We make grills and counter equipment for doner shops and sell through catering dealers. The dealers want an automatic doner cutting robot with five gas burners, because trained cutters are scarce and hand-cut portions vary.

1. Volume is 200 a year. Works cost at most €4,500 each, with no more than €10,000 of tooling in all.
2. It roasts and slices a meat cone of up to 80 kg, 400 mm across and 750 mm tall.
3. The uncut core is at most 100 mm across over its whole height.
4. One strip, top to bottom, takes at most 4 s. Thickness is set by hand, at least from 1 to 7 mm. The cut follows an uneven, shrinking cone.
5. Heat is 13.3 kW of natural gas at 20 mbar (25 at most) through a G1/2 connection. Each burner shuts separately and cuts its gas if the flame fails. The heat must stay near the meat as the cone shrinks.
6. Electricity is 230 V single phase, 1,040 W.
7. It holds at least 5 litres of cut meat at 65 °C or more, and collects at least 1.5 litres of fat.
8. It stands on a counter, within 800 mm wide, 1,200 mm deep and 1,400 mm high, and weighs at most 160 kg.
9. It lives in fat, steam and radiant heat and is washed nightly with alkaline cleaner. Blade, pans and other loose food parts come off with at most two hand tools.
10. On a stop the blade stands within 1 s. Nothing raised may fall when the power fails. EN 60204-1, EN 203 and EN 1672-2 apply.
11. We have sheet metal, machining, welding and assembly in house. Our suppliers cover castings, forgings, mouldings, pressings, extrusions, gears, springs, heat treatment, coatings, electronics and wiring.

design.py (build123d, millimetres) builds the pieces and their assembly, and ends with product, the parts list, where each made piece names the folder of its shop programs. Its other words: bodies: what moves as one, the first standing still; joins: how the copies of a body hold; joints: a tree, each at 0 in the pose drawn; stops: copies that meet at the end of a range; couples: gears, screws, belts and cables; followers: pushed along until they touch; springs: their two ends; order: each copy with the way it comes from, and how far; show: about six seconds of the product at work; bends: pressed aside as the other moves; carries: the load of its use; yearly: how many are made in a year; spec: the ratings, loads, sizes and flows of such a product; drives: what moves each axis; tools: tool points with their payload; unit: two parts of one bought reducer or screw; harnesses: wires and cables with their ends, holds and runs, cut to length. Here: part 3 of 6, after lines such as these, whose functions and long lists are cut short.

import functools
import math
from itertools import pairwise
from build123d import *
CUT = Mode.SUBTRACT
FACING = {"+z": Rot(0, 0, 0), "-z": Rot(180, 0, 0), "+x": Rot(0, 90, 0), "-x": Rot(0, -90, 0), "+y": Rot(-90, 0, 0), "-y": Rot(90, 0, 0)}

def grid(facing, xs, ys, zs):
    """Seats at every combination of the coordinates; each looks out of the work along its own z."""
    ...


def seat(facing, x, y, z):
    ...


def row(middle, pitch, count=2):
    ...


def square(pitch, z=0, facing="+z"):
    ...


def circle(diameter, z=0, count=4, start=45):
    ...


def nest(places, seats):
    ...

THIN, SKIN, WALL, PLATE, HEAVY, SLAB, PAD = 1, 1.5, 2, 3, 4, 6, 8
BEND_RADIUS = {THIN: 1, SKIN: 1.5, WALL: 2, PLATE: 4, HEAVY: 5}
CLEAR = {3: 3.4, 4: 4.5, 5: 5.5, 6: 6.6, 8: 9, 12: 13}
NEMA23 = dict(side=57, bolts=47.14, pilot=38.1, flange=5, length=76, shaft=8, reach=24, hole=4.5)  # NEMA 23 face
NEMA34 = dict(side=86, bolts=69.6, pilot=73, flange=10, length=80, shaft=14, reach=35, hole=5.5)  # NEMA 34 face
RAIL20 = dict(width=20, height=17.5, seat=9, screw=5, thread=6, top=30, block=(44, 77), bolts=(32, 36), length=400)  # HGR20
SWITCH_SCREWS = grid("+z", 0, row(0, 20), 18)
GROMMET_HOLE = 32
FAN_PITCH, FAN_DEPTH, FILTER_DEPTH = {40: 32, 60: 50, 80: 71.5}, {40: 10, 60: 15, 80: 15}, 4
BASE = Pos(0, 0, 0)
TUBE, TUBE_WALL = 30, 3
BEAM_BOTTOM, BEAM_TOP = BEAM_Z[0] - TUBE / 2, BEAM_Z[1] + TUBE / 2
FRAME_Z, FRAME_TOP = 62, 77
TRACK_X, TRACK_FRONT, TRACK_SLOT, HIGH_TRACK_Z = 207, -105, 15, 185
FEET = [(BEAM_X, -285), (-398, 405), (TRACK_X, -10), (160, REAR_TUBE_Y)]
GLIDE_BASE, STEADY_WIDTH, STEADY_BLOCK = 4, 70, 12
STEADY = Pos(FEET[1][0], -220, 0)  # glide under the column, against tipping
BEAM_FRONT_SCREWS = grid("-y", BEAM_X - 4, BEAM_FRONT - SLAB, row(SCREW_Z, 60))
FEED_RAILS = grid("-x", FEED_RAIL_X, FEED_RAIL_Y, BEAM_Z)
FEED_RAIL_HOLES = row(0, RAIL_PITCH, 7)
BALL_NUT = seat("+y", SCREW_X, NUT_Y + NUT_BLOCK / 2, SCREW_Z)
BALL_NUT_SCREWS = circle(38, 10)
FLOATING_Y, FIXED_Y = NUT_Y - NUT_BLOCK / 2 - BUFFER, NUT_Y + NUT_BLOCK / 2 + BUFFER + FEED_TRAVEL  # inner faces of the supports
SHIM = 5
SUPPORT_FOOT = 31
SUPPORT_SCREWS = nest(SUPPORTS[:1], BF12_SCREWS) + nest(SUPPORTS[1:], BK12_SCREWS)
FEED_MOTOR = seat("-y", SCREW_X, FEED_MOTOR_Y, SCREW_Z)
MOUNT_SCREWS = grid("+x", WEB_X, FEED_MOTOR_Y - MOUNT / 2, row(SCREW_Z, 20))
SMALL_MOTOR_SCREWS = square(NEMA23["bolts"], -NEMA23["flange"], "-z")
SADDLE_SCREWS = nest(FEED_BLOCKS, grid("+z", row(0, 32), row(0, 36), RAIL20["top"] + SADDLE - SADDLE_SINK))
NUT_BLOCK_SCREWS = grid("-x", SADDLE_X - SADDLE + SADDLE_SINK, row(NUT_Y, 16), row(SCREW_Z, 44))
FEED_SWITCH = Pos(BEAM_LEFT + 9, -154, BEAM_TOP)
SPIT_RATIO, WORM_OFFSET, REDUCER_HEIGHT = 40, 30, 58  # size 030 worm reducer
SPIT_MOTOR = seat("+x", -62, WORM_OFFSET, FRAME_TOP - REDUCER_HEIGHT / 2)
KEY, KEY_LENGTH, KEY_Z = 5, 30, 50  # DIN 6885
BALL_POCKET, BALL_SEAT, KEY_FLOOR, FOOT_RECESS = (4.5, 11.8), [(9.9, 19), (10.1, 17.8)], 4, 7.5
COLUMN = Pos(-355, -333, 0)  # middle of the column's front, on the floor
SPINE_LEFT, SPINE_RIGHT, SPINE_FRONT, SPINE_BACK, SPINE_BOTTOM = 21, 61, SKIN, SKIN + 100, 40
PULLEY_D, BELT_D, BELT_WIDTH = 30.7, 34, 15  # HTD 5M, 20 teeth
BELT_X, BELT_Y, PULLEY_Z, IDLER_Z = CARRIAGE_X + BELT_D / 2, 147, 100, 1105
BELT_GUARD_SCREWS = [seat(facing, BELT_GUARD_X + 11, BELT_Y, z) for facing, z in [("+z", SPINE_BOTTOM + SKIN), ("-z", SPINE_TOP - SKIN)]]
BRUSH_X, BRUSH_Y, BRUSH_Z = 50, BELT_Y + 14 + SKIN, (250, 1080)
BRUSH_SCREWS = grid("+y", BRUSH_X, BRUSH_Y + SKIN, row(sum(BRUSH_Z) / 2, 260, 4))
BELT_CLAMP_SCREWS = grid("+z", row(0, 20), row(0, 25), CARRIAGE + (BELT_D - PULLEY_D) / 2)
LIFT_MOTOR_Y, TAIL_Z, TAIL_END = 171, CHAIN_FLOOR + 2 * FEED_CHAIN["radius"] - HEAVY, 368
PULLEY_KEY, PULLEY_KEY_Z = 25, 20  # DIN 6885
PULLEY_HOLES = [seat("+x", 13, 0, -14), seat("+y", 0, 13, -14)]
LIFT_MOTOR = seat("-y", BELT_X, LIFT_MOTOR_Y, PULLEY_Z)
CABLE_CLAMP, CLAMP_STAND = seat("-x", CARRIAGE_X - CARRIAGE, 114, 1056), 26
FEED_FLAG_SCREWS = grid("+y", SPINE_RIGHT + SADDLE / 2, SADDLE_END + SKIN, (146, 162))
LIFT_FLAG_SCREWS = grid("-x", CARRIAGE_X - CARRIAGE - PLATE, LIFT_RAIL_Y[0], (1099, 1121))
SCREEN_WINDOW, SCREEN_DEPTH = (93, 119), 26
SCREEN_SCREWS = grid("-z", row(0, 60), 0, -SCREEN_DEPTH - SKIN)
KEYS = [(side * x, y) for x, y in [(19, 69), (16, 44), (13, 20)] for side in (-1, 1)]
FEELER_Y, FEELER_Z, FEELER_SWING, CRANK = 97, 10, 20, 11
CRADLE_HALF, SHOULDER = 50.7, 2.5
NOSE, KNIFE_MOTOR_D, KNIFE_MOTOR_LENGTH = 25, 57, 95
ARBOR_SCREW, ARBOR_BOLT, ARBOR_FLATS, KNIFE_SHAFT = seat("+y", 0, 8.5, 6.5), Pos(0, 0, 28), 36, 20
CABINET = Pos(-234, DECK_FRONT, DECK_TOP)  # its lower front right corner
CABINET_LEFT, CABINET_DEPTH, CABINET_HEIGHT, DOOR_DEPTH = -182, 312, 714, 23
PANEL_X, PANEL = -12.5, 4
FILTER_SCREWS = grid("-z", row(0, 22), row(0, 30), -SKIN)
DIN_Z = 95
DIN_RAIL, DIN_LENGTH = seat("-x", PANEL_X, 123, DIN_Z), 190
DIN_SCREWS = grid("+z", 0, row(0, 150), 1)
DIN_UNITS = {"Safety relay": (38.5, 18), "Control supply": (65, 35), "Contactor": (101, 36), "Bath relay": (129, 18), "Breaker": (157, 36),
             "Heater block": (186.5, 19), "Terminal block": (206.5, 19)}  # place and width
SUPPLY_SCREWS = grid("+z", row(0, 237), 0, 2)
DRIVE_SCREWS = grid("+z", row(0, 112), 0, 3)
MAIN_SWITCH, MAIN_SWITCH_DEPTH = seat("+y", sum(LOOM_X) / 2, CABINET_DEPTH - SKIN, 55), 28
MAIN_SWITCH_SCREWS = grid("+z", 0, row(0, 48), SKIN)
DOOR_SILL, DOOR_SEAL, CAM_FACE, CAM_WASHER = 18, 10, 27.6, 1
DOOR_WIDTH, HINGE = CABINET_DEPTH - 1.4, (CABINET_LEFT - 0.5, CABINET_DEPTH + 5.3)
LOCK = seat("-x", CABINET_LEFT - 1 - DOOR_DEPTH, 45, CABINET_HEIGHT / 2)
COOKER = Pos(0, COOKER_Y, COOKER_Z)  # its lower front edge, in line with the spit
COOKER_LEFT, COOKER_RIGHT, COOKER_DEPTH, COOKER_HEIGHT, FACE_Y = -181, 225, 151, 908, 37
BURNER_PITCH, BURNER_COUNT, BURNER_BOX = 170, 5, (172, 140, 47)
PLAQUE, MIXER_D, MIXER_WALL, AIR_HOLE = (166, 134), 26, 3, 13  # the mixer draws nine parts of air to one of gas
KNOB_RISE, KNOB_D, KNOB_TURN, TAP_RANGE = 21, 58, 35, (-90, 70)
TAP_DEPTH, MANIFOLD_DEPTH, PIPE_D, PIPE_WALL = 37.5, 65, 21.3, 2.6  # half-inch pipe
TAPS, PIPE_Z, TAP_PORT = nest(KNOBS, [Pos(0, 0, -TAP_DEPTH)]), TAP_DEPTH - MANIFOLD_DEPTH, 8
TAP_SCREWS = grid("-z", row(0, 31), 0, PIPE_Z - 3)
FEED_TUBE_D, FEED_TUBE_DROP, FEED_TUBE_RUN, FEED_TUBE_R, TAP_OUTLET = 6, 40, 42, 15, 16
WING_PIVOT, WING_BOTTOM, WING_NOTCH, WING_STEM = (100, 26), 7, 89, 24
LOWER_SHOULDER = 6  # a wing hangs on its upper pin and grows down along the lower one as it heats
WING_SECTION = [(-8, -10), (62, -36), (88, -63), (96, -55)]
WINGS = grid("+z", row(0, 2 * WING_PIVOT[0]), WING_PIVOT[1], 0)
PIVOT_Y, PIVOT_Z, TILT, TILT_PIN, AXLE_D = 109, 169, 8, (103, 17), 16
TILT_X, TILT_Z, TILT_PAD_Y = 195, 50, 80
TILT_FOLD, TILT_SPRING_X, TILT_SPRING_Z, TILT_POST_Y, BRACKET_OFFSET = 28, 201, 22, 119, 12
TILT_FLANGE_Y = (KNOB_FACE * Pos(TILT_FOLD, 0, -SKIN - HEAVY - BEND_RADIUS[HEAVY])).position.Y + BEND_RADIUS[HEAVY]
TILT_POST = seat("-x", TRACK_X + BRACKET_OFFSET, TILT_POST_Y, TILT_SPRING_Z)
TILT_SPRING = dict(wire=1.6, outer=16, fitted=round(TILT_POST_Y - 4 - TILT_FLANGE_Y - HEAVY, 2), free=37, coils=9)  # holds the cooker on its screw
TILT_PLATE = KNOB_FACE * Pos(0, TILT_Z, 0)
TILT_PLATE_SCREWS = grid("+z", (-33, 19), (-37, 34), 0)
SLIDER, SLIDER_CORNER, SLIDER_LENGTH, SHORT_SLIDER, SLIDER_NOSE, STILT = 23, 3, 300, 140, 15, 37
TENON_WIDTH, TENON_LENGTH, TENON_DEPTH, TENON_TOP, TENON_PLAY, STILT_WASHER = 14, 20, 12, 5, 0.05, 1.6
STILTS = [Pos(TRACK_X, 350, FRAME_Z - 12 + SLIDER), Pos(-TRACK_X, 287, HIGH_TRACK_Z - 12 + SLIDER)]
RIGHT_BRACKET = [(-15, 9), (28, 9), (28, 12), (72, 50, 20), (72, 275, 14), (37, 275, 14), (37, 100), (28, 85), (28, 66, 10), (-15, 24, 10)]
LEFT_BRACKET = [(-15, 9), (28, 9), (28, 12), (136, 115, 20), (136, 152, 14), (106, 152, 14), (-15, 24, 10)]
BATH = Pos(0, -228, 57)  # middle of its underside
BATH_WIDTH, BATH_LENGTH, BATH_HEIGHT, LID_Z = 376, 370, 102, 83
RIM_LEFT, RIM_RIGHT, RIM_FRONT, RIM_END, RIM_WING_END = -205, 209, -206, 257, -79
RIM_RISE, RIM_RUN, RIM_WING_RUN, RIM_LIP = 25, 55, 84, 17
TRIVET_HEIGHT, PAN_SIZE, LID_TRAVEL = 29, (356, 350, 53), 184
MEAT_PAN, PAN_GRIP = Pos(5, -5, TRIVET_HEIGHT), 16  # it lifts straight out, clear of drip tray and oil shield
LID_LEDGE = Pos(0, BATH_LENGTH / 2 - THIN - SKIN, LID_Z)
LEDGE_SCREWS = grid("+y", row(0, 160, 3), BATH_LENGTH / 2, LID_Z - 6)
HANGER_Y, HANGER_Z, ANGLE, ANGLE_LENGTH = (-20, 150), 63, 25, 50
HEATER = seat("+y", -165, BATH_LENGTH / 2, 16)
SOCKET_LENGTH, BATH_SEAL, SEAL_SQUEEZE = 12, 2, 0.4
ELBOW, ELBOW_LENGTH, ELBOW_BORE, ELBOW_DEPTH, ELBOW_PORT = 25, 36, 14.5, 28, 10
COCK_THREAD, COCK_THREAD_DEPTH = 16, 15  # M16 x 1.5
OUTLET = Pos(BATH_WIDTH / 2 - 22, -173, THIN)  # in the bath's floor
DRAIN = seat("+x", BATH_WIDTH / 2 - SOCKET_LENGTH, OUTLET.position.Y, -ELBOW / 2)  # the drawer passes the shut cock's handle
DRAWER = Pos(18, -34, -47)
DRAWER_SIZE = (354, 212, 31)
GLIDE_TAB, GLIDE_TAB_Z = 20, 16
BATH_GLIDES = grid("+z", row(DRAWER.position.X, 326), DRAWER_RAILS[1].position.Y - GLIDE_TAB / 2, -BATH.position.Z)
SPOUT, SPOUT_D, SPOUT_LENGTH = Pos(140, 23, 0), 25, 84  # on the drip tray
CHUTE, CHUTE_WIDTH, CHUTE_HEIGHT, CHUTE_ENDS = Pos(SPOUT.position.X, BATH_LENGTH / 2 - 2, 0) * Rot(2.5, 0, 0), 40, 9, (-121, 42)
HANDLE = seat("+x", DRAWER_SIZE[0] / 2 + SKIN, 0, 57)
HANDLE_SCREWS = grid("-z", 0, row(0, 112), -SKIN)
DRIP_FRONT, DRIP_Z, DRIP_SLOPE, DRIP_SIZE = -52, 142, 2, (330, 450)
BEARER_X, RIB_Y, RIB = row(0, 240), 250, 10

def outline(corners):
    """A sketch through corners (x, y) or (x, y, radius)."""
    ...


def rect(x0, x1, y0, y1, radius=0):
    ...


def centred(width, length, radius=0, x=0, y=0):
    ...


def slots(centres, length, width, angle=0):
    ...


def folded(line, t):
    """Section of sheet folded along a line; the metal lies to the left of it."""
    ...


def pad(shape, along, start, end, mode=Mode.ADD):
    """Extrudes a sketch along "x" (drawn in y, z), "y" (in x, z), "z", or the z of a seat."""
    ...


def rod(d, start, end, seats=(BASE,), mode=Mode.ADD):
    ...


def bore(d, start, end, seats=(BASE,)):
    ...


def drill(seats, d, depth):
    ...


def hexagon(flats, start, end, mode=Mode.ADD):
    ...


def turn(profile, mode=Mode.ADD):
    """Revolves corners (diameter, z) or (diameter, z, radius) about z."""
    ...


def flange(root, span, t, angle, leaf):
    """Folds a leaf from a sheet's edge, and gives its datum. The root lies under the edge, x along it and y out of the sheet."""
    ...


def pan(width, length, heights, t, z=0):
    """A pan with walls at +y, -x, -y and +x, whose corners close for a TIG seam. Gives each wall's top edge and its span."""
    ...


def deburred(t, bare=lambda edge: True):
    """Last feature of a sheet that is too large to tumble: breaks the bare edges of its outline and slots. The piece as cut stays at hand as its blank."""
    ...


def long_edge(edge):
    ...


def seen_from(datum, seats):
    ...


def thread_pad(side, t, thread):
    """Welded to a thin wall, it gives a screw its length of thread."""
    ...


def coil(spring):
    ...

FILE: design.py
def make_feed_tube():
    with BuildPart() as piece:
        with BuildLine(Plane.XZ) as path:
            FilletPolyline((0, 0), (0, -FEED_TUBE_DROP), (-FEED_TUBE_RUN, -FEED_TUBE_DROP), radius=FEED_TUBE_R)
        with BuildSketch():
            Circle(FEED_TUBE_D / 2)
            Circle(FEED_TUBE_D / 2 - 1, mode=CUT)
        sweep(path=path.line)
    return piece.part


@deburred(THIN)
def make_right_wing():
    with BuildPart() as piece:
        pad(folded(WING_SECTION, THIN), "z", WING_BOTTOM, COOKER_HEIGHT)
        (x0, y0), (x1, y1) = WING_SECTION[:2]
        pad(rect(WING_STEM, 150, -60, 20), Pos(x0, y0, 0) * Rot(0, 0, math.degrees(math.atan2(y1 - y0, x1 - x0))), 0, WING_NOTCH, CUT)
    return piece.part


@deburred(THIN)
def make_left_wing():
    with BuildPart() as piece:
        mirror(make_right_wing.blank(), Plane.YZ)
    return piece.part


def make_wing_sector():
    with BuildPart() as piece:
        teeth = [tuple(Vector(38 - 1.5 * (k % 2), 0).rotate(Axis.Z, 5 * k))[:2] for k in range(23)]
        pad([(-9, -11, 2), (61, -37, 2), (69, -15, 2), *teeth, (-9, 14)], "z", *row(0, WALL))
        bore(5.2, -WALL, WALL)
    return piece.part


def make_wing_foot():
    with BuildPart() as piece:
        pad([(-9, -12, 1), (18, -22, 1), (20, -14, 3), (5, 6, 4), (-6, 6, 4)], "z", *row(0, WALL))
        bore(4, -WALL, WALL)
    return piece.part


def make_tilt_plate():
    with BuildPart() as piece:
        pad(rect(-40, TILT_FOLD, -44, 41, 3), "z", -SKIN - HEAVY, -SKIN)
        flange(Pos(TILT_FOLD, 0, -SKIN - HEAVY) * Rot(0, 0, -90), (-15, 32), HEAVY, -135, [(-15, 0), (32, 0), (32, 26, 3), (-15, 26, 3)])
        drill(TILT_PLATE_SCREWS, 4, 6)
        pad(slots([(4, 0)], 24, 14), "z", -SKIN - HEAVY, 0, CUT)
        drill(seen_from(TILT_PLATE, [seat("+y", TILT_X, TILT_PAD_Y, TILT_Z)]), 12, 12)
        bore(3, 0, HEAVY, seen_from(TILT_PLATE, [seat("+y", TILT_SPRING_X, TILT_FLANGE_Y, TILT_SPRING_Z)]))
    return piece.part


def make_tilt_pad():
    return thread_pad(22, PAD, 12)


def make_tilt_spring():
    return coil(TILT_SPRING)


def cooker_bracket(corners, stilt):
    """Upright with a folded foot, drawn about the screw of its stilt. Gives the cooker's datum as seen from there."""
    pad(corners, "x", BRACKET_OFFSET, BRACKET_OFFSET + HEAVY)
    root = Plane((BRACKET_OFFSET + HEAVY, 0, 9), x_dir=(0, 1, 0), z_dir=(-1, 0, 0)).location
    flange(root, (-15, 28), HEAVY, 90, [(-15, 0), (28, 0), (28, 18, 5), (-15, 18, 5)])
    bore(CLEAR[8], 0, HEAVY)
    cooker = (stilt * Pos(0, 0, STILT)).inverse() * COOKER
    bore(CLEAR[8], -250, 250, [cooker * seat("+x", 0, PIVOT_Y, PIVOT_Z)])
    return cooker


def make_right_bracket():
    with BuildPart() as piece:
        cooker = cooker_bracket(RIGHT_BRACKET, STILTS[0])
        drill([cooker * seat("+x", COOKER_RIGHT, *TILT_PIN), cooker * TILT_POST], 4, 8)
        root = Plane((BRACKET_OFFSET + HEAVY, 37, cooker.position.Z + TILT_Z), x_dir=(0, 0, -1), z_dir=(-1, 0, 0)).location
        flange(root, (-15, 15), HEAVY, 90, [(-15, 0), (15, 0), (15, 30, 3), (-15, 30, 3)])  # the tilt screw bears here
        pad(slots([(0, 1.5)], 10, 5.6, 90), cooker * seat("-y", TILT_X, TILT_PAD_Y, TILT_Z), -HEAVY, 0, CUT)
    return piece.part


def make_left_bracket():
    with BuildPart() as piece:
        cooker_bracket(LEFT_BRACKET, STILTS[1])
    return piece.part


def slider(length):
    """Runs greased in its track; its round edges clear the tube's inside corners."""
    with BuildPart() as piece:
        pad(rect(*row(0, SLIDER), -SLIDER, 0, SLIDER_CORNER), "y", SLIDER_NOSE - length, SLIDER_NOSE)
        pad(slots([(0, 0)], TENON_LENGTH, TENON_WIDTH, 90), "z", -TENON_DEPTH, 0, CUT)
        bore(8, -SLIDER, 0)
    return piece.part


def make_slider():
    return slider(SLIDER_LENGTH)


def make_short_slider():
    return slider(SHORT_SLIDER)


STILT_PROFILE = [(8.5, -TENON_DEPTH), (22, -TENON_DEPTH), (22, STILT - 0.5), (21, STILT), (8.5, STILT)]


def make_stilt():
    """Welded under its bracket; its tenon passes the track's slot and stands in the slider."""
    with BuildPart() as piece:
        turn(STILT_PROFILE)
        tenon = slots([(0, 0)], TENON_LENGTH - TENON_PLAY, TENON_WIDTH - TENON_PLAY, 90)
        pad(outline(centred(TUBE, TUBE)) - tenon, "z", -TENON_DEPTH, TENON_TOP, CUT)
    return piece.part


def make_cooker_axle():
    with BuildPart() as piece:
        length = 2 * TRACK_X - HEAVY
        rod(AXLE_D, -length, 0)
        drill([BASE, seat("-z", 0, 0, -length)], 8, 14)
    return piece.part


PIVOT_BUSH_PROFILE = [(8.5, 0), (AXLE_D - 0.6, 0), (AXLE_D, 0.3), (AXLE_D, 2.3), (24, 2.3), (24, 3.5), (23, 4), (8.5, 4)]


def make_pivot_bush():
    with BuildPart() as piece:
        turn(PIVOT_BUSH_PROFILE)
    return piece.part


# ================================================================ bath and trays
@deburred(THIN, long_edge)
def make_bath():
    with BuildPart() as piece:
        pan(BATH_WIDTH, BATH_LENGTH, [LID_Z + 2] + [BATH_HEIGHT] * 3, THIN)
        drill([HEATER], 16.5, THIN)
        drill([OUTLET], ELBOW_PORT + 2 * THIN, THIN)
        drill(LEDGE_SCREWS, CLEAR[4], THIN)
    return piece.part


@deburred(THIN, lambda edge: long_edge(edge) and edge.center().Z > THIN / 2)  # the ledge's underside is welded to the bath
def make_bath_rim():
    """A ledge on the bath with three slopes, mitred and welded at the front corners."""
    with BuildPart() as piece:
        x, y = BATH_WIDTH / 2 - THIN, BATH_LENGTH / 2 - 0.3
        pad([(RIM_LEFT, RIM_FRONT), (RIM_RIGHT, RIM_FRONT), (RIM_RIGHT, RIM_END), (x, RIM_END), (x, -y), (-x, -y), (-x, RIM_WING_END), (RIM_LEFT, RIM_WING_END)], "z", 0, THIN)
        slope, wing_slope = (round(math.degrees(math.atan2(RIM_RISE, run)), 1) for run in (RIM_RUN, RIM_WING_RUN))
        slant, wing_slant = (round(math.hypot(RIM_RISE, run)) - 1 for run in (RIM_RUN, RIM_WING_RUN))
        front, right, left, mitre = RIM_FRONT + 1, RIM_RIGHT - 1, RIM_LEFT + 1, RIM_RUN - 0.5
        for root, span, top in [(Pos(0, RIM_FRONT, 0) * Rot(0, 0, 180), (-right, -left), (-right - mitre, RIM_WING_RUN - left - 1)),
                                (Pos(RIM_RIGHT, 0, 0) * Rot(0, 0, -90), (-RIM_END, -front), (-RIM_END - 12, mitre - front))]:
            leaf = flange(root, span, THIN, slope, [(span[0], 0), (span[1], 0), (top[1], slant), (top[0], slant)])
            flange(leaf * Pos(0, slant, 0), top, THIN, -90 - slope + 10, RIM_LIP)
        wing = [(front, 0), (RIM_WING_END, 0), (RIM_WING_END, wing_slant), (front - mitre, wing_slant)]
        leaf = flange(Pos(RIM_LEFT, 0, 0) * Rot(0, 0, 90), (front, RIM_WING_END), THIN, wing_slope, wing)
        flange(leaf * Pos(RIM_WING_END, 0, 0) * Rot(0, 0, -90), (-wing_slant, -6), THIN, 90, 8)
    return piece.part


BATH_SOCKET_PROFILE = [(16, 0), (22, 0), (22, SOCKET_LENGTH - 0.5), (21, SOCKET_LENGTH), (16, SOCKET_LENGTH)]


def make_bath_socket():
    with BuildPart() as piece:
        turn(BATH_SOCKET_PROFILE)
    return piece.part


def make_drain_elbow():
    """Welded under the bath's floor and sealed round its outlet, so that all the water runs off."""
    with BuildPart() as piece:
        mouth = [Pos(0, 0, SOCKET_LENGTH)]
        pad(centred(ELBOW, ELBOW), mouth[0], -ELBOW_LENGTH, 0)
        drill(mouth, ELBOW_BORE, ELBOW_DEPTH)
        drill(mouth, COCK_THREAD, COCK_THREAD_DEPTH)
        drill(seen_from(DRAIN, [OUTLET]), ELBOW_PORT, THIN + ELBOW / 2)
    return piece.part


def make_lid_ledge():
    with BuildPart() as piece:
        pad(rect(*row(0, BATH_WIDTH - 8), -12, 0, 1), "y", -PLATE, 0)
        drill(seen_from(LID_LEDGE, LEDGE_SCREWS), 4, SLAB)
    return piece.part


def make_glide_tab():
    return thread_pad(GLIDE_TAB, PAD, 8)


def make_fat_chute():
    """Leads the fat from the drip tray's spout under the bath into the drawer."""
    with BuildPart() as piece:
        (front, back), corner = CHUTE_ENDS, THIN + BEND_RADIUS[THIN]
        half = CHUTE_WIDTH / 2 - corner
        pad(rect(-half, half, front, back), "z", -CHUTE_HEIGHT, THIN - CHUTE_HEIGHT)
        for side in (-1, 1):
            flange(Pos(side * half, (front + back) / 2, -CHUTE_HEIGHT) * Rot(0, 0, -90 * side), row(0, back - front), THIN, 90, CHUTE_HEIGHT - corner)
        flange(Pos(0, back, -CHUTE_HEIGHT), (-half, half), THIN, 90, CHUTE_HEIGHT - corner)
    return piece.part


def make_bath_angle():
    with BuildPart() as piece:
        pad(folded([(0, ANGLE), (0, 0), (ANGLE, 0)], PLATE), "y", *row(0, ANGLE_LENGTH))
        bore(CLEAR[5], 0, PLATE, [Pos(15, 0, 0)])
    return piece.part


@deburred(SKIN)
def make_drawer_rail():
    with BuildPart() as piece:
        floor = DRAWER.position.Z - SKIN
        pad(folded([(-16, 0), (0, 0), (0, floor), (-16, floor)][::-1], SKIN), "x", *row(0, DRAWER_SIZE[0]))
        pad(rect(*row(CHUTE.position.X - DRAWER.position.X, CHUTE_WIDTH + 0.2), -14, 0), "y", -16, 0, CUT)  # for the fat chute
    return piece.part


def make_drawer():
    with BuildPart() as piece:
        pan(*DRAWER_SIZE[:2], [DRAWER_SIZE[2]] * 4, THIN)
    return piece.part


@deburred(SKIN)
def make_drawer_front():
    with BuildPart() as piece:
        x = DRAWER_SIZE[0] / 2
        pad(folded([(x, 80), (x, -6), (x + 13, -6)], SKIN), "y", -116, 116)
        drill(nest([HANDLE], HANDLE_SCREWS), CLEAR[5], SKIN)
    return piece.part


def make_perforated_tray():
    """Stands in the water over the element and carries the meat pan."""
    with BuildPart() as piece:
        pad(folded([(180, THIN), (180, TRIVET_HEIGHT), (-180, TRIVET_HEIGHT), (-180, THIN)], THIN), "y", -178, 178)
        drill(grid("+z", row(0, 45, 7), row(0, 45, 7), TRIVET_HEIGHT), 11, THIN)
    return piece.part


def make_meat_pan():
    """Its front and back walls are folded in as grips."""
    with BuildPart() as piece:
        width, length, height = PAN_SIZE
        for top, span in pan(width, length, [height - 2, height] * 2, THIN)[::2]:
            flange(top, span, THIN, 90, [(span[0], 0), (span[1], 0), (span[1] - PAN_GRIP, PAN_GRIP, 5), (span[0] + PAN_GRIP, PAN_GRIP, 5)])
    return piece.part


@deburred(THIN)
def make_fixed_lid():
    with BuildPart() as piece:
        pad(folded([(-181.5, -12), (-181.5, 0), (179, 0)], THIN), "x", -4, 184)
    return piece.part


@deburred(THIN)
def make_sliding_lid():
    with BuildPart() as piece:
        ledge, left = BATH_HEIGHT + THIN - LID_Z, THIN - BATH_WIDTH / 2
        pad(folded([(-202, ledge), (-183.7, ledge), (-183.7, 0), (182.2, 0)], THIN), "x", left, -left - LID_TRAVEL)
    return piece.part


@deburred(THIN, lambda edge: edge.length > DRIP_SIZE[0])  # the four rims; the corners are welded
def make_drip_tray():
    with BuildPart() as piece:
        width, length = DRIP_SIZE
        pad(rect(*row(0, width), 0, length), "z", 0, THIN)
        for side in (-1, 1):
            flange(Pos(side * width / 2, length / 2, 0) * Rot(0, 0, -90 * side), row(0, length), THIN, 45, 20)
        for root, height in [(Pos(0, length, 0), 13), (Rot(0, 0, 180), 5)]:
            flange(root, row(0, width), THIN, 90, [(-width / 2, 0), (width / 2, 0), (width / 2 + height, height), (-width / 2 - height, height)])
        bore(SPOUT_D - 2 * SKIN, 0, THIN, [SPOUT])
        bore(60, 0, THIN, [Pos(0, -DRIP_FRONT, 0)])
    return piece.part


def make_tray_collar():
    with BuildPart() as piece:
        rod(65, 0, 8)
        bore(61, 0, 8)
    return piece.part

def make_tray_spout():
    with BuildPart() as piece:
        rod(SPOUT_D, -SPOUT_LENGTH, 0)
        bore(SPOUT_D - 2 * SKIN, -SPOUT_LENGTH, 0)
    return piece.part


def make_tray_rib():
    """Halved over the two bearers, it locates the drip tray."""
    with BuildPart() as piece:
        pad(rect(BEARER_X[0] - 15, BEARER_X[1] + 15, -RIB, 0, 1), "y", *row(0, PLATE))
        for x in BEARER_X:
            pad([(x - 4, -RIB), (x + 4, -RIB), (x + 1.9, 2 - RIB), (x + 1.9, -RIB / 2), (x - 1.9, -RIB / 2), (x - 1.9, 2 - RIB)], "y", *row(0, PLATE), CUT)
    return piece.part


# ================================================================ bought parts
HEADS = {"ISO4762": {3: (5.5, 3, 2.5), 4: (7, 4, 3), 5: (8.5, 5, 4), 6: (10, 6, 5), 8: (13, 8, 6)},
         "ISO7380": {3: (5.7, 1.65, 2), 4: (7.6, 2.2, 2.5), 5: (9.5, 2.75, 3), 6: (10.5, 3.3, 4), 8: (14, 4.4, 5)}}
NUTS = {"ISO10511 M3": (5.5, 2.4, 3.9), "ISO10511 M4": (7, 3.2, 5), "ISO7040 M5": (8, 4.7, 6.2), "ISO4035 M4": (7, 2), "ISO4035 M6": (10, 3.2), "ISO4035 M8": (13, 4),
        "ISO4035 M12": (18, 6)}


PLUGS = {"Mini-Fit 2x2": (9.6, 9.6, 9), "Mini-Fit 2x3": (13.8, 9.6, 9), "Micro-Fit 2x2": (6.9, 6.9, 6), "Micro-Fit 2x3": (9.9, 6.9, 6), "JST GH 4": (6.3, 4.2, 3), "FFC 7": (8, 1, 3),
         "pluggable 3.81 5": (19.8, 11, 6), "pluggable 3.81 6": (23.7, 11, 6), "pluggable 5.08 2": (10.2, 15, 8), "pluggable 5.08 4": (20.3, 15, 8)}
SOCKETS = {  # plug and mouth, on the unit's own datum
    "signal": ("pluggable 3.81 6", Pos(36, 0, 76)), "encoder input": ("pluggable 3.81 6", Pos(9, 0, 76)), "phases": ("pluggable 5.08 4", Pos(-18, 0, 76)),
    "power": ("pluggable 5.08 2", Pos(-40, 0, 76)), "safety inputs": ("pluggable 3.81 6", Pos(0, 0, 68)),
    "small motor": ("Mini-Fit 2x2", seat("-z", -16, 0, -NEMA23["length"])),
    "lift motor": ("Mini-Fit 2x3", seat("-z", 29, 51, -50)), "lift encoder": ("Micro-Fit 2x3", seat("-z", 13, 51, -50)),
    "knife motor": ("Micro-Fit 2x2", seat("-x", -12, 34, -34)), "hall": ("Micro-Fit 2x3", seat("-x", -12, 34, -23)), "feeler": ("JST GH 4", seat("-z", 0, 0, -16)),
    "screen": ("pluggable 3.81 5", seat("+y", 33, -42, -SCREEN_DEPTH - 8)), "keys": ("FFC 7", seat("+y", 0, SCREEN_WINDOW[1] / 2 - 0.5, -21)),
}


def sockets(*names):
    for plug, mouth in (SOCKETS[name] for name in names):
        width, height, depth = PLUGS[plug]
        pad(centred(width + 0.4, height + 0.4), mouth, -depth - 0.2, 0, CUT)


def nut(d, flats, height, collar=0):
    with BuildPart() as piece:
        hexagon(flats, 0, height)
        if collar:
            turn([(0, height), (0.94 * flats, height), (0.8 * flats, collar), (0, collar)])
        bore(d, 0, collar or height)
    return piece.part


def ring(inside, outside, height):
    with BuildPart() as piece:
        rod(outside, 0, height)
        bore(inside, 0, height)
    return piece.part


def round_part(profile):
    with BuildPart() as piece:
        turn(profile)
    return piece.part


def ball(d):
    with BuildPart() as piece:
        Sphere(d / 2)
    return piece.part


@functools.cache
def standard(name):
    """A screw, nut or pin by its standard and size."""
    kind, size = name.split()
    d, length = (*(int(v) for v in size.lstrip("M").split("x")), 0)[:2]
    if name in NUTS:
        return nut(d, *NUTS[name])
    if kind == "CLINCH":
        return round_part([(d, -0.9), (5.4, -0.9), (5.4, 0), (7.9, 0), (7.9, 2), (d, 2)])
    if kind == "ISO8740":  # grooved pin, drawn as driven home, without its three raised ridges
        return round_part([(0, 0), (d - 0.6, 0), (d, 0.5), (d, length - 0.5), (d - 0.6, length), (0, length)])
    with BuildPart() as piece:
        turn([(0, -length), (0.8 * d, -length), (d, 0.1 * d - length), (d, 0), (0, 0)])
        if kind in HEADS:
            head, high, key = HEADS[kind][d]
            crown = [(head, 0.9 * high), (0.9 * head, high)] if kind == "ISO4762" else [(head, 0.15 * high), (0.85 * head, 0.55 * high), (0.5 * head, high)]
            turn([(0, 0), (head, 0), *crown, (0, high)])
            hexagon(key, 0.4 * high, high, CUT)
        elif kind == "ISO4017":
            hexagon(10, 0, 4)
        elif kind == "ISO10642":
            turn([(0, 0), (2.24 * d, 0), (d, -0.62 * d), (0, -0.62 * d)])
            hexagon(2.5, -1.8, 0, CUT)
        else:
            hexagon(d / 2, -2, 0, CUT)
    return piece.part


def shoulder_screw(shoulder=SHOULDER):
    with BuildPart() as piece:
        turn([(0, -shoulder - 4), (4, -shoulder - 4), (4, -shoulder), (5, -shoulder), (5, 0), (9, 0), (9, 2), (8, 2.5), (0, 2.5)])
        hexagon(2.5, 0.8, 2.5, CUT)
    return piece.part


def anchor_pin():
    return round_part([(0, 0), (3, 0), (3, 2.8), (2, 3.1), (2, 3.9), (3, 4.2), (3, 31.5), (2.4, 32), (0, 32)])


def spring_post():
    return round_part([(0, -4), (4, -4), (4, 0), (8, 0), (8, 16.5), (6, 17.2), (6, 18.8), (8, 19.5), (8, 22), (0, 22)])


def e_clip():
    with BuildPart() as piece:
        rod(9, 0, 0.7)
        bore(4, 0, 0.7)
        pad([(0, -1.2), (6, -3), (6, 3), (0, 1.2)], "z", 0, 0.7, CUT)
    return piece.part


def levelling_foot():
    with BuildPart() as piece:
        turn([(0, 0), (48, 0), (48, 4), (20, 9.5), (12, 9.5), (12, 46), (0, 46)])
    return piece.part


def glide():
    return round_part([(0, 0), (22, 0), (22, GLIDE_BASE - 1), (20, GLIDE_BASE), (8, GLIDE_BASE), (8, 30), (0, 30)])


def tube_plug():
    with BuildPart() as piece:
        pad(centred(TUBE, TUBE, 3), "z", 0, 2)
        pad(centred(24, 24, 2), "z", -7, 0)
    return piece.part


def rail_section(size, play=0):
    half, high = size["width"] / 2 + play, size["height"] + play
    side = [(half, 0), (half, 5 + play), (half - 2, 7 + play), (half - 2, high - 6 - 2 * play), (half, high - 4 - 2 * play), (half, high)]
    return side + [(-x, z) for x, z in side[::-1]]


def profile_rail(size, holes):
    with BuildPart() as piece:
        pad(rail_section(size), "y", *row(0, size["length"]))
        seats = grid("+z", 0, holes, size["seat"])
        drill(seats, CLEAR[size["screw"]], size["seat"])
        bore(2 * size["screw"] - 0.5, 0, size["height"], seats)
    return piece.part


def block_seats(size):
    return grid("+z", row(0, size["bolts"][0]), row(0, size["bolts"][1]), size["top"])


def runner_block(size):
    with BuildPart() as piece:
        pad(centred(*size["block"], 2), "z", 4.5, size["top"])
        pad(rail_section(size, 0.03), "y", -50, 50, CUT)
        drill(block_seats(size), size["screw"], size["thread"])
    return piece.part


def stepper(size, brake=0):
    with BuildPart() as piece:
        half, notch = size["side"] / 2, size["bolts"] / 2 - size["hole"] - 0.5
        pad(centred(size["side"], size["side"], 4), "z", -size["flange"], 0)
        corner = [(half, notch), (notch, notch), (notch, half)]
        pad([tuple(Vector(c).rotate(Axis.Z, 90 * k))[:2] for k in range(4) for c in corner], "z", -size["length"], -size["flange"])
        rod(size["pilot"], 0, 1.6)
        if brake:
            rod(size["side"] - 6, -size["length"] - brake, -size["length"])
            rod(56, -size["length"] - brake - 22, -size["length"] - brake)  # encoder
            pad(rect(6, 39, half - 1, half + 16, 2), "z", -50, -20)
        sockets(*(["lift motor", "lift encoder"] if brake else ["small motor"]))
        bore(size["hole"], -size["flange"], 0, square(size["bolts"]))
        bore(size["shaft"] + 0.06, 3 - size["length"], 2)
        bore(0.55 * size["side"] + 0.6, 14 - size["length"], -14)
    return piece.part


def stepper_rotor(size):
    with BuildPart() as piece:
        rod(size["shaft"], 4 - size["length"], size["reach"])
        rod(0.55 * size["side"], 14.05 - size["length"], -14.05)
        if size is NEMA34:
            pad(slots([(0, PULLEY_KEY_Z)], PULLEY_KEY, KEY, 90), "x", KEY_FLOOR, KEY_FLOOR + KEY, CUT)
        else:
            pad(rect(size["shaft"] / 2 - 0.5, 10, -10, 10), "z", 4, size["reach"], CUT)
    return piece.part


def flatted_bore(d, start, end, place=BASE):
    with BuildSketch(mode=Mode.PRIVATE) as sketch:
        Circle(d / 2)
        with Locations((d - 0.5, 0)):
            Rectangle(d, d, mode=CUT)
    pad(sketch.sketch, place, start, end, CUT)


def ball_screw():
    return round_part([(0, FLOATING_Y - 16), (10, FLOATING_Y - 16), (10, FLOATING_Y + 1), (16, FLOATING_Y + 1), (16, FIXED_Y - 0.05), (12, FIXED_Y - 0.05), (12, FIXED_Y + 39),
                       (10, FIXED_Y + 39), (10, FIXED_Y + 54), (0, FIXED_Y + 54)])


def ball_nut():
    with BuildPart() as piece:
        turn([(16.06, -30), (28, -30), (28, 0), (48, 0), (48, 10), (16.06, 10)])
        pad(centred(40, 60), "z", -30, 10, Mode.INTERSECT)
        drill(BALL_NUT_SCREWS, CLEAR[5], 10)
    return piece.part


def screw_support(journal, length, screws):
    with BuildPart() as piece:
        pad([(-30, 0), (30, 0), (30, SUPPORT_FOOT), (17, SUPPORT_FOOT), (17, 43), (-17, 43), (-17, SUPPORT_FOOT), (-30, SUPPORT_FOOT)], "y", *row(0, length))
        bore(journal + 0.06, -length, length, [seat("+y", 0, 0, 25)])
        drill(screws, CLEAR[5], SUPPORT_FOOT)
    return piece.part


def coupling():
    with BuildPart() as piece:
        turn([(0, 12), (25, 12), (25, 22), (22, 22), (22, 30), (25, 30), (25, 40), (10, 40), (10, 27), (0, 27)])
        flatted_bore(NEMA23["shaft"], 12, 25)
    return piece.part


def buffer(d, height, thread, stud):
    return round_part([(0, -stud), (thread, -stud), (thread, 0), (d, 0), (d, height - 1), (d - 2, height), (0, height)])


def home_switch():
    with BuildPart() as piece:
        pad(centred(18, 34, 2), "z", 0, 18)
        drill(SWITCH_SCREWS, CLEAR[3], 18)
    return piece.part


def cable_clip():
    with BuildPart() as piece:
        pad([(-8, 0), (8, 0), (8, 1.5), (4, 1.5), (4, 10, 3), (-4, 10, 3), (-4, 1.5), (-8, 1.5)], "y", -5, 5)
        bore(4.4, -5, 5, [seat("+y", 0, 0, 6)])
    return piece.part


def cable_clamp():
    with BuildPart() as piece:
        turn([(0, -4), (4, -4), (4, 0), (8, 0), (8, CLAMP_STAND), (0, CLAMP_STAND)])
        rod(17, -5, 5, [seat("+x", 0, 0, CLAMP_STAND)])
        bore(11.5, -5, 5, [seat("+x", 0, 0, CLAMP_STAND)])
    return piece.part


def grommet(wall):
    return round_part([(GROMMET_HOLE + d, z) for d, z in [(-6, -2), (0, -2), (2.4, 0), (0, 0), (0, wall), (5, wall), (5, wall + 2), (-6, wall + 2)]])


def chain_bracket(chain):
    """End link of an energy chain, with its strain relief."""
    with BuildPart() as piece:
        pad(rect(*row(0, chain["width"]), 0, chain["height"], 2), "y", *row(0, chain["link"]))
        bore(chain["bundle"], *row(0, chain["link"]), [seat("+y", 0, 0, chain["height"] / 2)])
        drill(chain["screws"], 4, 5)
    return piece.part


def chain_runs(chain, fixed, moving):
    """Straight lengths of an energy chain from its fixed and from its moving bracket to the bend."""
    return row((chain["links"] * chain["link"] - math.pi * chain["radius"]) / 2, -(fixed.inverse() * moving).position.Y)


def energy_chain(chain, fixed, moving):
    """Side bands and crossbars between two end brackets, about the fixed one."""
    link, radius, height, width = (chain[key] for key in ("link", "radius", "height", "width"))
    (lower, upper), bend = chain_runs(chain, fixed, moving), math.pi * radius
    centre = Pos(0, link / 2 + lower, radius + height / 2)

    def on_chain(length):
        turned = min(max(length - lower, 0), bend)
        return centre * Rot(math.degrees(turned / radius), 0, 0) * Pos(0, length - lower - turned, -radius)

    def band(depth):
        with BuildSketch(mode=Mode.PRIVATE) as sketch:
            Circle(radius + depth / 2)
            Circle(radius - depth / 2, mode=CUT)
            add(outline(rect(-2 * radius, 0, *row(0, 4 * radius))), mode=CUT)
            add(outline(rect(-lower, 0, *row(-radius, depth))))
            add(outline(rect(-upper, 0, *row(radius, depth))))
        return sketch.sketch

    with BuildPart() as piece:  # its hinged links are drawn as one piece
        pad(band(height), centre * Plane.YZ.location, *row(0, width))
        pad(band(height - 5), centre * Plane.YZ.location, *row(0, width - 8), CUT)
        with Locations(*[on_chain(k * link) for k in range(1, chain["links"])]):
            Box(width - 8, link / 2, height + 4, mode=CUT)
            Cylinder(height / 8, width, rotation=(0, 90, 0), mode=CUT)
    return piece.part


REDUCER = Pos(0, 0, FRAME_TOP)
WORM = REDUCER.inverse() * SPIT_MOTOR
REDUCER_HOLES = nest([WORM], square(NEMA23["bolts"], 0, "-z"))


def reducer_case():
    with BuildPart() as piece:
        pad(rect(-40, 40, -40, 57, 8), "z", -REDUCER_HEIGHT, 0)
        pad(centred(57, 57, 4), WORM, 0, 9)
        rod(44, 9, 23, [WORM])
        bore(25.06, -REDUCER_HEIGHT, 0)
        bore(45, *row(-REDUCER_HEIGHT / 2, 16.1))
        bore(15.06, 0, 96, [WORM])
        bore(NEMA23["pilot"] + 0.1, 0, 2, [WORM])
        drill(circle(65), 6, 11)
        drill(REDUCER_HOLES, 4, 9)
    return piece.part


def worm_wheel():
    with BuildPart() as piece:
        rod(25, -REDUCER_HEIGHT, 0)
        rod(44, *row(-REDUCER_HEIGHT / 2, 16))
        bore(14, -REDUCER_HEIGHT, 0)
        pad(rect(0, 9.3, -2.5, 2.5), "z", -REDUCER_HEIGHT, 0, CUT)
    return piece.part


def worm():
    with BuildPart() as piece:
        rod(15, 2, 95.9)
        flatted_bore(NEMA23["shaft"], 4.5, 26)
        bore(9, 2, 4.5)
    return piece.part


def shaft_key(length):
    with BuildPart() as piece:
        pad(slots([(0, 0)], length, KEY, 90), "x", KEY_FLOOR, KEY_FLOOR + KEY)
    return piece.part


def wing_screw():
    with BuildPart() as piece:
        turn([(0, 0), (4.8, 0), (6, 0.6), (6, 14), (13, 14), (10, 26), (0, 26)])
        pad([(-5, 16), (5, 16), (22, 38, 5), (12, 46, 5), (0, 25), (-12, 46, 5), (-22, 38, 5)], "y", -1.5, 1.5)
    return piece.part


PULLEY_RIM = [(36, -9.5), (36, -8.5), (PULLEY_D, -8.5), (PULLEY_D, 8.5), (36, 8.5), (36, 9.5)]  # teeth left smooth


def drive_pulley():
    with BuildPart() as piece:
        turn([(0, -18), (26, -18), (26, -9.5), *PULLEY_RIM, (0, 9.5)])
        bore(NEMA34["shaft"], -18, 10)
        pad(rect(0, 9.3, *row(0, KEY)), "z", -18, 10, CUT)
        drill(PULLEY_HOLES, 5, 8)
    return piece.part


def belt():
    with BuildPart() as piece:  # its two ends butt between the clamps; drawn without the cut
        span = IDLER_Z - PULLEY_Z
        pad(slots([(0, span / 2)], span + BELT_D, BELT_D, 90), "y", *row(0, BELT_WIDTH))
        pad(slots([(0, span / 2)], span + PULLEY_D, PULLEY_D, 90), "y", *row(0, BELT_WIDTH), CUT)
    return piece.part


def belt_clamp():
    with BuildPart() as piece:
        pad(centred(36, 34, 2), "z", -8, 0)
        drill(BELT_CLAMP_SCREWS, 4, 22)
    return piece.part


def slot_brush():
    """Shuts the column's slot behind the spine. Each bristle bends up or down by itself as the bridge passes."""
    with BuildPart() as piece:  # the row of bristles is drawn as one leaf
        pad(rect(*row(BRUSH_X, 12), BRUSH_Y - 8, BRUSH_Y), "z", *BRUSH_Z)
        pad(rect(*row(BRUSH_X, THIN), SPINE_BACK + 0.5, BRUSH_Y), "z", *BRUSH_Z)
        drill(BRUSH_SCREWS, 4, 7)
    return piece.part


def lid_glide():
    with BuildPart() as piece:  # the sliding lid's back edge runs on it
        pad(rect(*row(0, BATH_WIDTH - 4), -12, 2), "y", 0, SKIN)
        drill(seen_from(LID_LEDGE, LEDGE_SCREWS), CLEAR[4], SLAB)
    return piece.part


def door_seal():
    with BuildPart() as piece:  # drawn as squeezed between the shut door's skin and the cabinet's flanges
        width, height, skin = DOOR_WIDTH - 2 * SKIN, CABINET_HEIGHT - 4 - 2 * SKIN, LOCK.position.X + SKIN - CABINET_LEFT
        pad(centred(width, height), "x", skin, 0)
        chamfer(piece.edges().group_by(Axis.X)[0], BEND_RADIUS[SKIN])
        pad(centred(width - 2 * DOOR_SEAL, height - 2 * DOOR_SEAL), "x", skin, 0, CUT)
    return piece.part


def fan(size):
    with BuildPart() as piece:
        depth = FAN_DEPTH[size]
        pad(centred(size, size, 3), "z", -depth, 0)
        bore(size - 4, -depth, 0)
        rod(0.42 * size, -depth, -1)
        for angle in (45, 135):
            pad(centred(size, 3), Rot(0, 0, angle), -depth, 2 - depth)
        drill(square(FAN_PITCH[size]), 3, depth)
    return piece.part


def air_filter(size, width, height):
    with BuildPart() as piece:
        pad(centred(width, height, 4), "z", 0, FILTER_DEPTH)
        pad(slots([(0, y) for y in row(0, 6, size // 7)], FAN_PITCH[size] - 8, 3.5), "z", 0, FILTER_DEPTH, CUT)
        bore(CLEAR[3], 0, FILTER_DEPTH, square(FAN_PITCH[size]))
    return piece.part


def touch_screen():
    with BuildPart() as piece:
        pad(centred(104, 132, 3), "z", 0, 6)
        chamfer(piece.edges().group_by(Axis.Z)[-1], 2)
        pad(centred(58, 96), "z", 5.4, 6, CUT)
        pad(centred(SCREEN_WINDOW[0] - 1, SCREEN_WINDOW[1] - 1, 2), "z", -SCREEN_DEPTH, 0)
        drill(SCREEN_SCREWS, 4, 9)
        pad(rect(21, 45, -55, -42), "z", -SCREEN_DEPTH - 15, -SCREEN_DEPTH)
        sockets("screen", "keys")
    return piece.part


def keypad():
    with BuildPart() as piece:
        with BuildSketch():
            with BuildLine():
                Polyline((-41, 85), (-31, 0), (31, 0), (41, 85))
                ThreePointArc((41, 85), (0, 100), (-41, 85))
            make_face()
        extrude(amount=1)
        rod(15, 1, 2, [Pos(x, y, 0) for x, y in KEYS])
    return piece.part


def stop_body():
    return round_part([(0, -48), (20, -48), (20, -14), (22, -14), (22, 0), (52, 0), (52, 1.5), (30, 1.5), (30, 13), (16.1, 13), (16.1, -4), (0, -4)])


def stop_button():
    return round_part([(0, 0), (16, 0), (16, 18), (28, 18), (39, 23), (39, 31, 3), (0, 33)])


def start_body():
    return round_part([(0, -24), (20, -24), (20, -14), (22, -14), (22, 0), (26, 0), (24, 2), (16.1, 2), (16.1, -8), (0, -8)])


def main_switch():
    with BuildPart() as piece:
        pad(centred(38, 58, 3), "z", -MAIN_SWITCH_DEPTH, 0)
        bore(8.06, -20, 0)
        bore(20.1, -20, -8)
        drill(MAIN_SWITCH_SCREWS, 4, 9)
    return piece.part


def main_switch_knob():
    with BuildPart() as piece:
        turn([(0, -19.95), (20, -19.95), (20, -8.05), (8, -8.05), (8, 0.1), (29, 0.1), (29, 6), (0, 6)])
        pad(centred(8, 27, 2), "z", 6, 22)
    return piece.part


def knife_motor():
    with BuildPart() as piece:
        turn([(0, -KNIFE_MOTOR_LENGTH), (KNIFE_MOTOR_D, -KNIFE_MOTOR_LENGTH, 2), (KNIFE_MOTOR_D, 0), (25, 0), (25, 2), (0, 2)])
        bore(8.06, 8 - KNIFE_MOTOR_LENGTH, 2)
        bore(27, 20 - KNIFE_MOTOR_LENGTH, -14)
        drill(circle(39), 4, 9)
        pad(rect(-12, 12, 24, 40, 2), "z", -40, -16.5)
        sockets("knife motor", "hall")
    return piece.part


def knife_rotor():
    with BuildPart() as piece:
        rod(8, 9 - KNIFE_MOTOR_LENGTH, KNIFE_SHAFT)
        rod(26, 20.05 - KNIFE_MOTOR_LENGTH, -14.05)
        pad(rect(-5, 5, 3.5, 5), "z", 4, KNIFE_SHAFT, CUT)
        drill([Pos(0, 0, KNIFE_SHAFT)], 3, 8)
    return piece.part


def feeler_sensor():
    with BuildPart() as piece:
        turn([(0, -16), (12.2, -16), (12.2, 0), (10, 0), (10, 8), (6.06, 8), (6.06, -2), (9, -2), (9, -6), (0, -6)])
        sockets("feeler")
    return piece.part


def sensor_shaft():
    with BuildPart() as piece:
        turn([(0, -5.95), (8.5, -5.95), (8.5, -2.05), (6, -2.05), (6, 16), (0, 16)])
        pad(rect(-4, 4, 2.5, 4), Rot(0, 0, FEELER_SWING), 9, 16, CUT)
    return piece.part


def cord_gland():
    with BuildPart() as piece:
        turn([(0, -8), (16, -8), (16, 0), (15.2, 0), (15.2, 5.5), (21.2, 5.5), (21.2, 19), (15.2, 25), (0, 25)])
        hexagon(19, 0, 3.5)
        bore(7, -8, 25)
    return piece.part


def ball_knob():
    with BuildPart() as piece:
        with Locations((0, 0, 18)):
            Sphere(12.5)
        rod(15, 0, 10)
        bore(7.93, 0, 15)
    return piece.part


def star_knob():
    with BuildPart() as piece:
        pad([(*tuple(Vector(29 - 10 * (k % 2), 0).rotate(Axis.Z, 30 * k + 15))[:2], 5) for k in range(12)], "z", 84, 100)
        turn([(0, 7), (4, 7), (4, 0), (9, 0), (12, 1.5), (12, 70), (17, 70), (20, 84), (0, 84)])
    return piece.part


def din_section(play=0):
    side = [(13.5 + play, 0), (13.5 + play, 6.5 - play), (17.5 + play, 6.5 - play), (17.5 + play, 7.5)]
    return side + [(-x, z) for x, z in side[::-1]]


def din_rail():
    with BuildPart() as piece:  # TS 35 to EN 60715
        pad(din_section(), "y", *row(0, DIN_LENGTH))
        pad(rect(-12.5, 12.5, 1, 8), "y", *row(0, DIN_LENGTH), CUT)
        drill(DIN_SCREWS, CLEAR[4], 1)
    return piece.part


def din_unit(name, *plugs):
    with BuildPart() as piece:
        side = [(45, 3), (45, 50), (22.5, 50), (22.5, 68)]
        pad(side + [(-x, z) for x, z in side[::-1]], "y", *row(0, DIN_UNITS[name][1]))
        pad(din_section(0.05), "y", -50, 50, CUT)
        sockets(*plugs)
    return piece.part


def din_place(name):
    return CABINET * seat("-x", PANEL_X, DIN_UNITS[name][0], DIN_Z)


def motor_supply():
    with BuildPart() as piece:
        pad(centred(225, 124, 1), "z", 0, 41)
        pad(centred(249, 40, 3), "z", 0, 2)
        pad(rect(-113, -95, -50, 50), "z", 18, 41, CUT)
        drill(SUPPLY_SCREWS, CLEAR[4], 2)
    return piece.part


def drive_unit():
    with BuildPart() as piece:
        pad(centred(122, 34, 2), "z", 0, 3)
        pad(centred(100, 34, 1), "z", 3, 76)
        drill(DRIVE_SCREWS, CLEAR[4], 3)
        sockets("signal", "encoder input", "phases", "power")
    return piece.part


def mains_filter():
    with BuildPart() as piece:
        pad(centred(40, 56, 3), "z", 0, 24)
        drill(FILTER_SCREWS, 4, 9)
    return piece.part


def lock_barrel():
    with BuildPart() as piece:
        turn([(0, -25.6), (14, -25.6), (14, -16.1), (12, -16.1), (12, 1.1), (16, 1.1), (16, 3), (0, 3)])
        pad(centred(7, 7), "z", -27.4, -25.6)
        pad(centred(8, 2), "z", -8, 3, CUT)
        bore(4, -28, -18)
    return piece.part


def lock_cam():
    with BuildPart() as piece:
        pad(rect(-9, 9, -36, 9, 6), "z", -2, 0)
        pad(centred(7.1, 7.1), "z", -2, 0, CUT)
    return piece.part


def plaque():
    with BuildPart() as piece:
        pad(centred(*PLAQUE, 2), "z", -14, -1)
    return piece.part


def plaque_gasket():
    with BuildPart() as piece:  # 3 mm tape, drawn as squeezed to 2 mm
        pad(centred(BURNER_BOX[0] - 2 * THIN, BURNER_BOX[1] - 2 * THIN), "z", -14, -1)
        pad(centred(*PLAQUE, 2), "z", -14, -1, CUT)
    return piece.part


def thermocouple():
    with BuildPart() as piece:  # its tip reaches over the plaque
        with BuildLine(Plane.XZ) as path:
            FilletPolyline((0, 0), (0, 7), (-25, 7), radius=2.5)
        with BuildSketch():
            Circle(1.25)
        sweep(path=path.line)
        turn([(0, -14), (4.5, -14), (4.5, -5), (6, -5), (6, THIN + SKIN), (9, THIN + SKIN), (9, 4.2), (0, 4.2)])
    return piece.part


def burner_mesh():
    with BuildPart() as piece:
        with BuildSketch():
            Rectangle(BURNER_BOX[0] - 2.4, BURNER_BOX[1] - 2.4)
            with GridLocations(15.3, 15.1, 11, 9):  # woven wires drawn as a flat grid
                Rectangle(14.5, 14.3, mode=CUT)
        extrude(amount=-1)
    return piece.part


def tap_body():
    with BuildPart() as piece:  # the gasket in its saddle is left undrawn
        pipe = PIPE_Z + PIPE_D / 2
        pad(rect(-20, 20, PIPE_Z + 0.5, -13, 1), "y", -8, 8)
        bore(PIPE_D, -8, 8, [seat("+y", 0, 0, PIPE_Z)])
        turn([(0, pipe - 5), (TAP_PORT - 0.2, pipe - 5), (TAP_PORT - 0.2, -14), (20, -14), (20, 16), (0, 16)])
        rod(12, -TAP_OUTLET - 7, 0, [FACING["+y"]])
        rod(15, 0, 26, [FACING["+y"]])  # magnet valve
        bore(12.06, -10, 10)
        bore(8.06, 0, 16)
        bore(5, pipe - 5, 0)
        bore(4, -TAP_OUTLET, 0, [FACING["+y"]])
        bore(FEED_TUBE_D, -TAP_OUTLET - 7, -TAP_OUTLET, [FACING["+y"]])
        drill(TAP_SCREWS, 4, 12)
    return piece.part


def tap_strap():
    with BuildPart() as piece:
        rod(PIPE_D + 3, -8, 8, [seat("+y", 0, 0, PIPE_Z)])
        split(bisect_by=Plane.XY.offset(PIPE_Z - 0.5), keep=Keep.BOTTOM)
        pad(centred(40, 16, 2), "z", PIPE_Z - 3, PIPE_Z - 0.5)
        bore(PIPE_D, -8, 8, [seat("+y", 0, 0, PIPE_Z)])
        drill(TAP_SCREWS, CLEAR[4], 3)
    return piece.part


def tap_spindle():
    with BuildPart() as piece:
        turn([(5, -9.95), (12, -9.95), (12, 9.95), (8, 9.95), (8, TAP_DEPTH + 2), (0, TAP_DEPTH + 2), (0, 3), (5, 3)])
        bore(4, -7, 0, [FACING["+y"]])
        pad(rect(3.5, 5, -5, 5), "z", TAP_DEPTH - 14, TAP_DEPTH + 2, CUT)
    return piece.part


def gas_knob():
    with BuildPart() as piece:
        turn([(0, -13), (16, -13), (16, -3), (KNOB_D, -3), (KNOB_D, 1), (KNOB_D - 4, 3), (0, 3)])
        pad([(-23, 3), (23, 3), (20, 19, 3), (-20, 19, 3)], Rot(0, 0, KNOB_TURN) * FACING["-y"], -5.5, 5.5)
        flatted_bore(7.93, -13, 2)
        for angle in (0, *TAP_RANGE):  # ticks for full flame, shut and low flame
            pad(rect(-1, 1, 20, 26), Rot(0, 0, -angle), 2.5, 3, CUT)
    return piece.part


def injector():
    with BuildPart() as piece:
        turn([(0, -15), (5, -15), (8, -7), (22, -7), (22, 0), (12, 0), (12, 20), (0, 20)])
        hexagon(24, 0, 6)
        bore(1.2, -15, 0)
        bore(4, -10, 14)
        bore(FEED_TUBE_D, 14, 20)
    return piece.part


def bath_heater():
    with BuildPart() as piece:
        turn([(0, -300), (12.5, -300), (12.5, -13), (16, -13), (16, 0), (20, 0), (20, 8), (28, 8), (28, 40, 3), (0, 40)])
        hexagon(24, 0, 8)
    return piece.part


COCK = seat("-x", 0, 0, 20)


def cock_body():
    with BuildPart() as piece:
        turn([(0, -13), (16, -13), (16, 0), (22, 0), (22, 1.5), (18, 1.5), (18, 42), (0, 42)])
        hexagon(20, 0, 9)
        hexagon(20, 31, 42)
        rod(17, -10, 13, [COCK])
        bore(8, -13, 42)
        bore(13.06, -7, 7, [COCK])
        bore(6.06, 0, 13, [COCK])
    return piece.part


def cock_plug():
    with BuildPart() as piece:
        rod(13, -6.95, 6.95)
        rod(6, 0, 15)
        pad([(-6, 13.5), (6, 13.5), (19, 18), (19, 27, 3), (-19, 27, 3), (-19, 18)], "y", -2.5, 2.5)
        bore(8, -7, 7, [FACING["+x"]])
    return piece.part


def drawer_handle():
    with BuildPart() as piece:
        pad([(-66, 0), (-47, 0), (-40, 26, 6), (40, 26, 6), (47, 0), (66, 0), (54, 40, 10), (-54, 40, 10)], "x", -11, 11)
        drill(HANDLE_SCREWS, 5, 12)
    return piece.part


# ================================================================ fasteners: standard, module, seats
def fan_screws(place, size):
    return nest([place], square(FAN_PITCH[size], FILTER_DEPTH))


def behind(seats, depth):
    return nest(seats, [seat("-z", 0, 0, -depth)])


PULLEY = LIFT_MOTOR * Pos(0, 0, LIFT_MOTOR_Y - BELT_Y)
AXLE = seat("+x", TRACK_X + BRACKET_OFFSET, PIVOT_Y, PIVOT_Z)
WING_PINS, LOWER_WING_PINS = nest(WINGS, [Pos(0, 0, COOKER_HEIGHT + SHOULDER)]), behind(WINGS, LOWER_SHOULDER + WALL - WING_BOTTOM)
FASTENERS = {  # those that turn or shake, and the shoulder screws, are set with food-grade thread locker unless they have a lock nut
    "Foot nut": ("ISO4035 M12", BASE, [seat("-z", x, y, BEAM_BOTTOM - PAD) for x, y in FEET]),
    "Glide nut": ("ISO4035 M8", BASE, [STEADY * Pos(0, 0, GLIDE_BASE + PAD), *nest([BATH * Pos(0, 0, GLIDE_TAB_Z)], BATH_GLIDES)]),
    "Beam front screw": ("ISO7380 M4x12", BASE, BEAM_FRONT_SCREWS),
    "Feed rail screw": ("ISO4762 M5x16", BASE, nest(FEED_RAILS, grid("+z", 0, FEED_RAIL_HOLES, RAIL20["seat"]))),
    "Support screw": ("ISO4762 M5x50", BASE, SUPPORT_SCREWS),
    "Support nut": ("ISO7040 M5", BASE, behind(SUPPORT_SCREWS, SUPPORT_FOOT + SHIM + HEAVY)),
    "Mount screw": ("ISO4762 M4x12", BASE, MOUNT_SCREWS),
    "Feed motor screw": ("ISO4762 M4x12", FEED_MOTOR, SMALL_MOTOR_SCREWS),
    "Feed switch screw": ("ISO4762 M3x25", FEED_SWITCH, SWITCH_SCREWS),
    "Ball nut screw": ("ISO7380 M5x20", BALL_NUT, BALL_NUT_SCREWS),
    "Saddle screw": ("ISO4762 M5x12", BASE, SADDLE_SCREWS),
    "Feed flag screw": ("ISO7380 M4x8", COLUMN, FEED_FLAG_SCREWS),
    "Lift flag screw": ("ISO7380 M4x10", COLUMN, LIFT_FLAG_SCREWS),
    "Belt guard screw": ("ISO7380 M4x6", COLUMN, BELT_GUARD_SCREWS),
    "Nut block screw": ("ISO4762 M5x16", BASE, NUT_BLOCK_SCREWS),
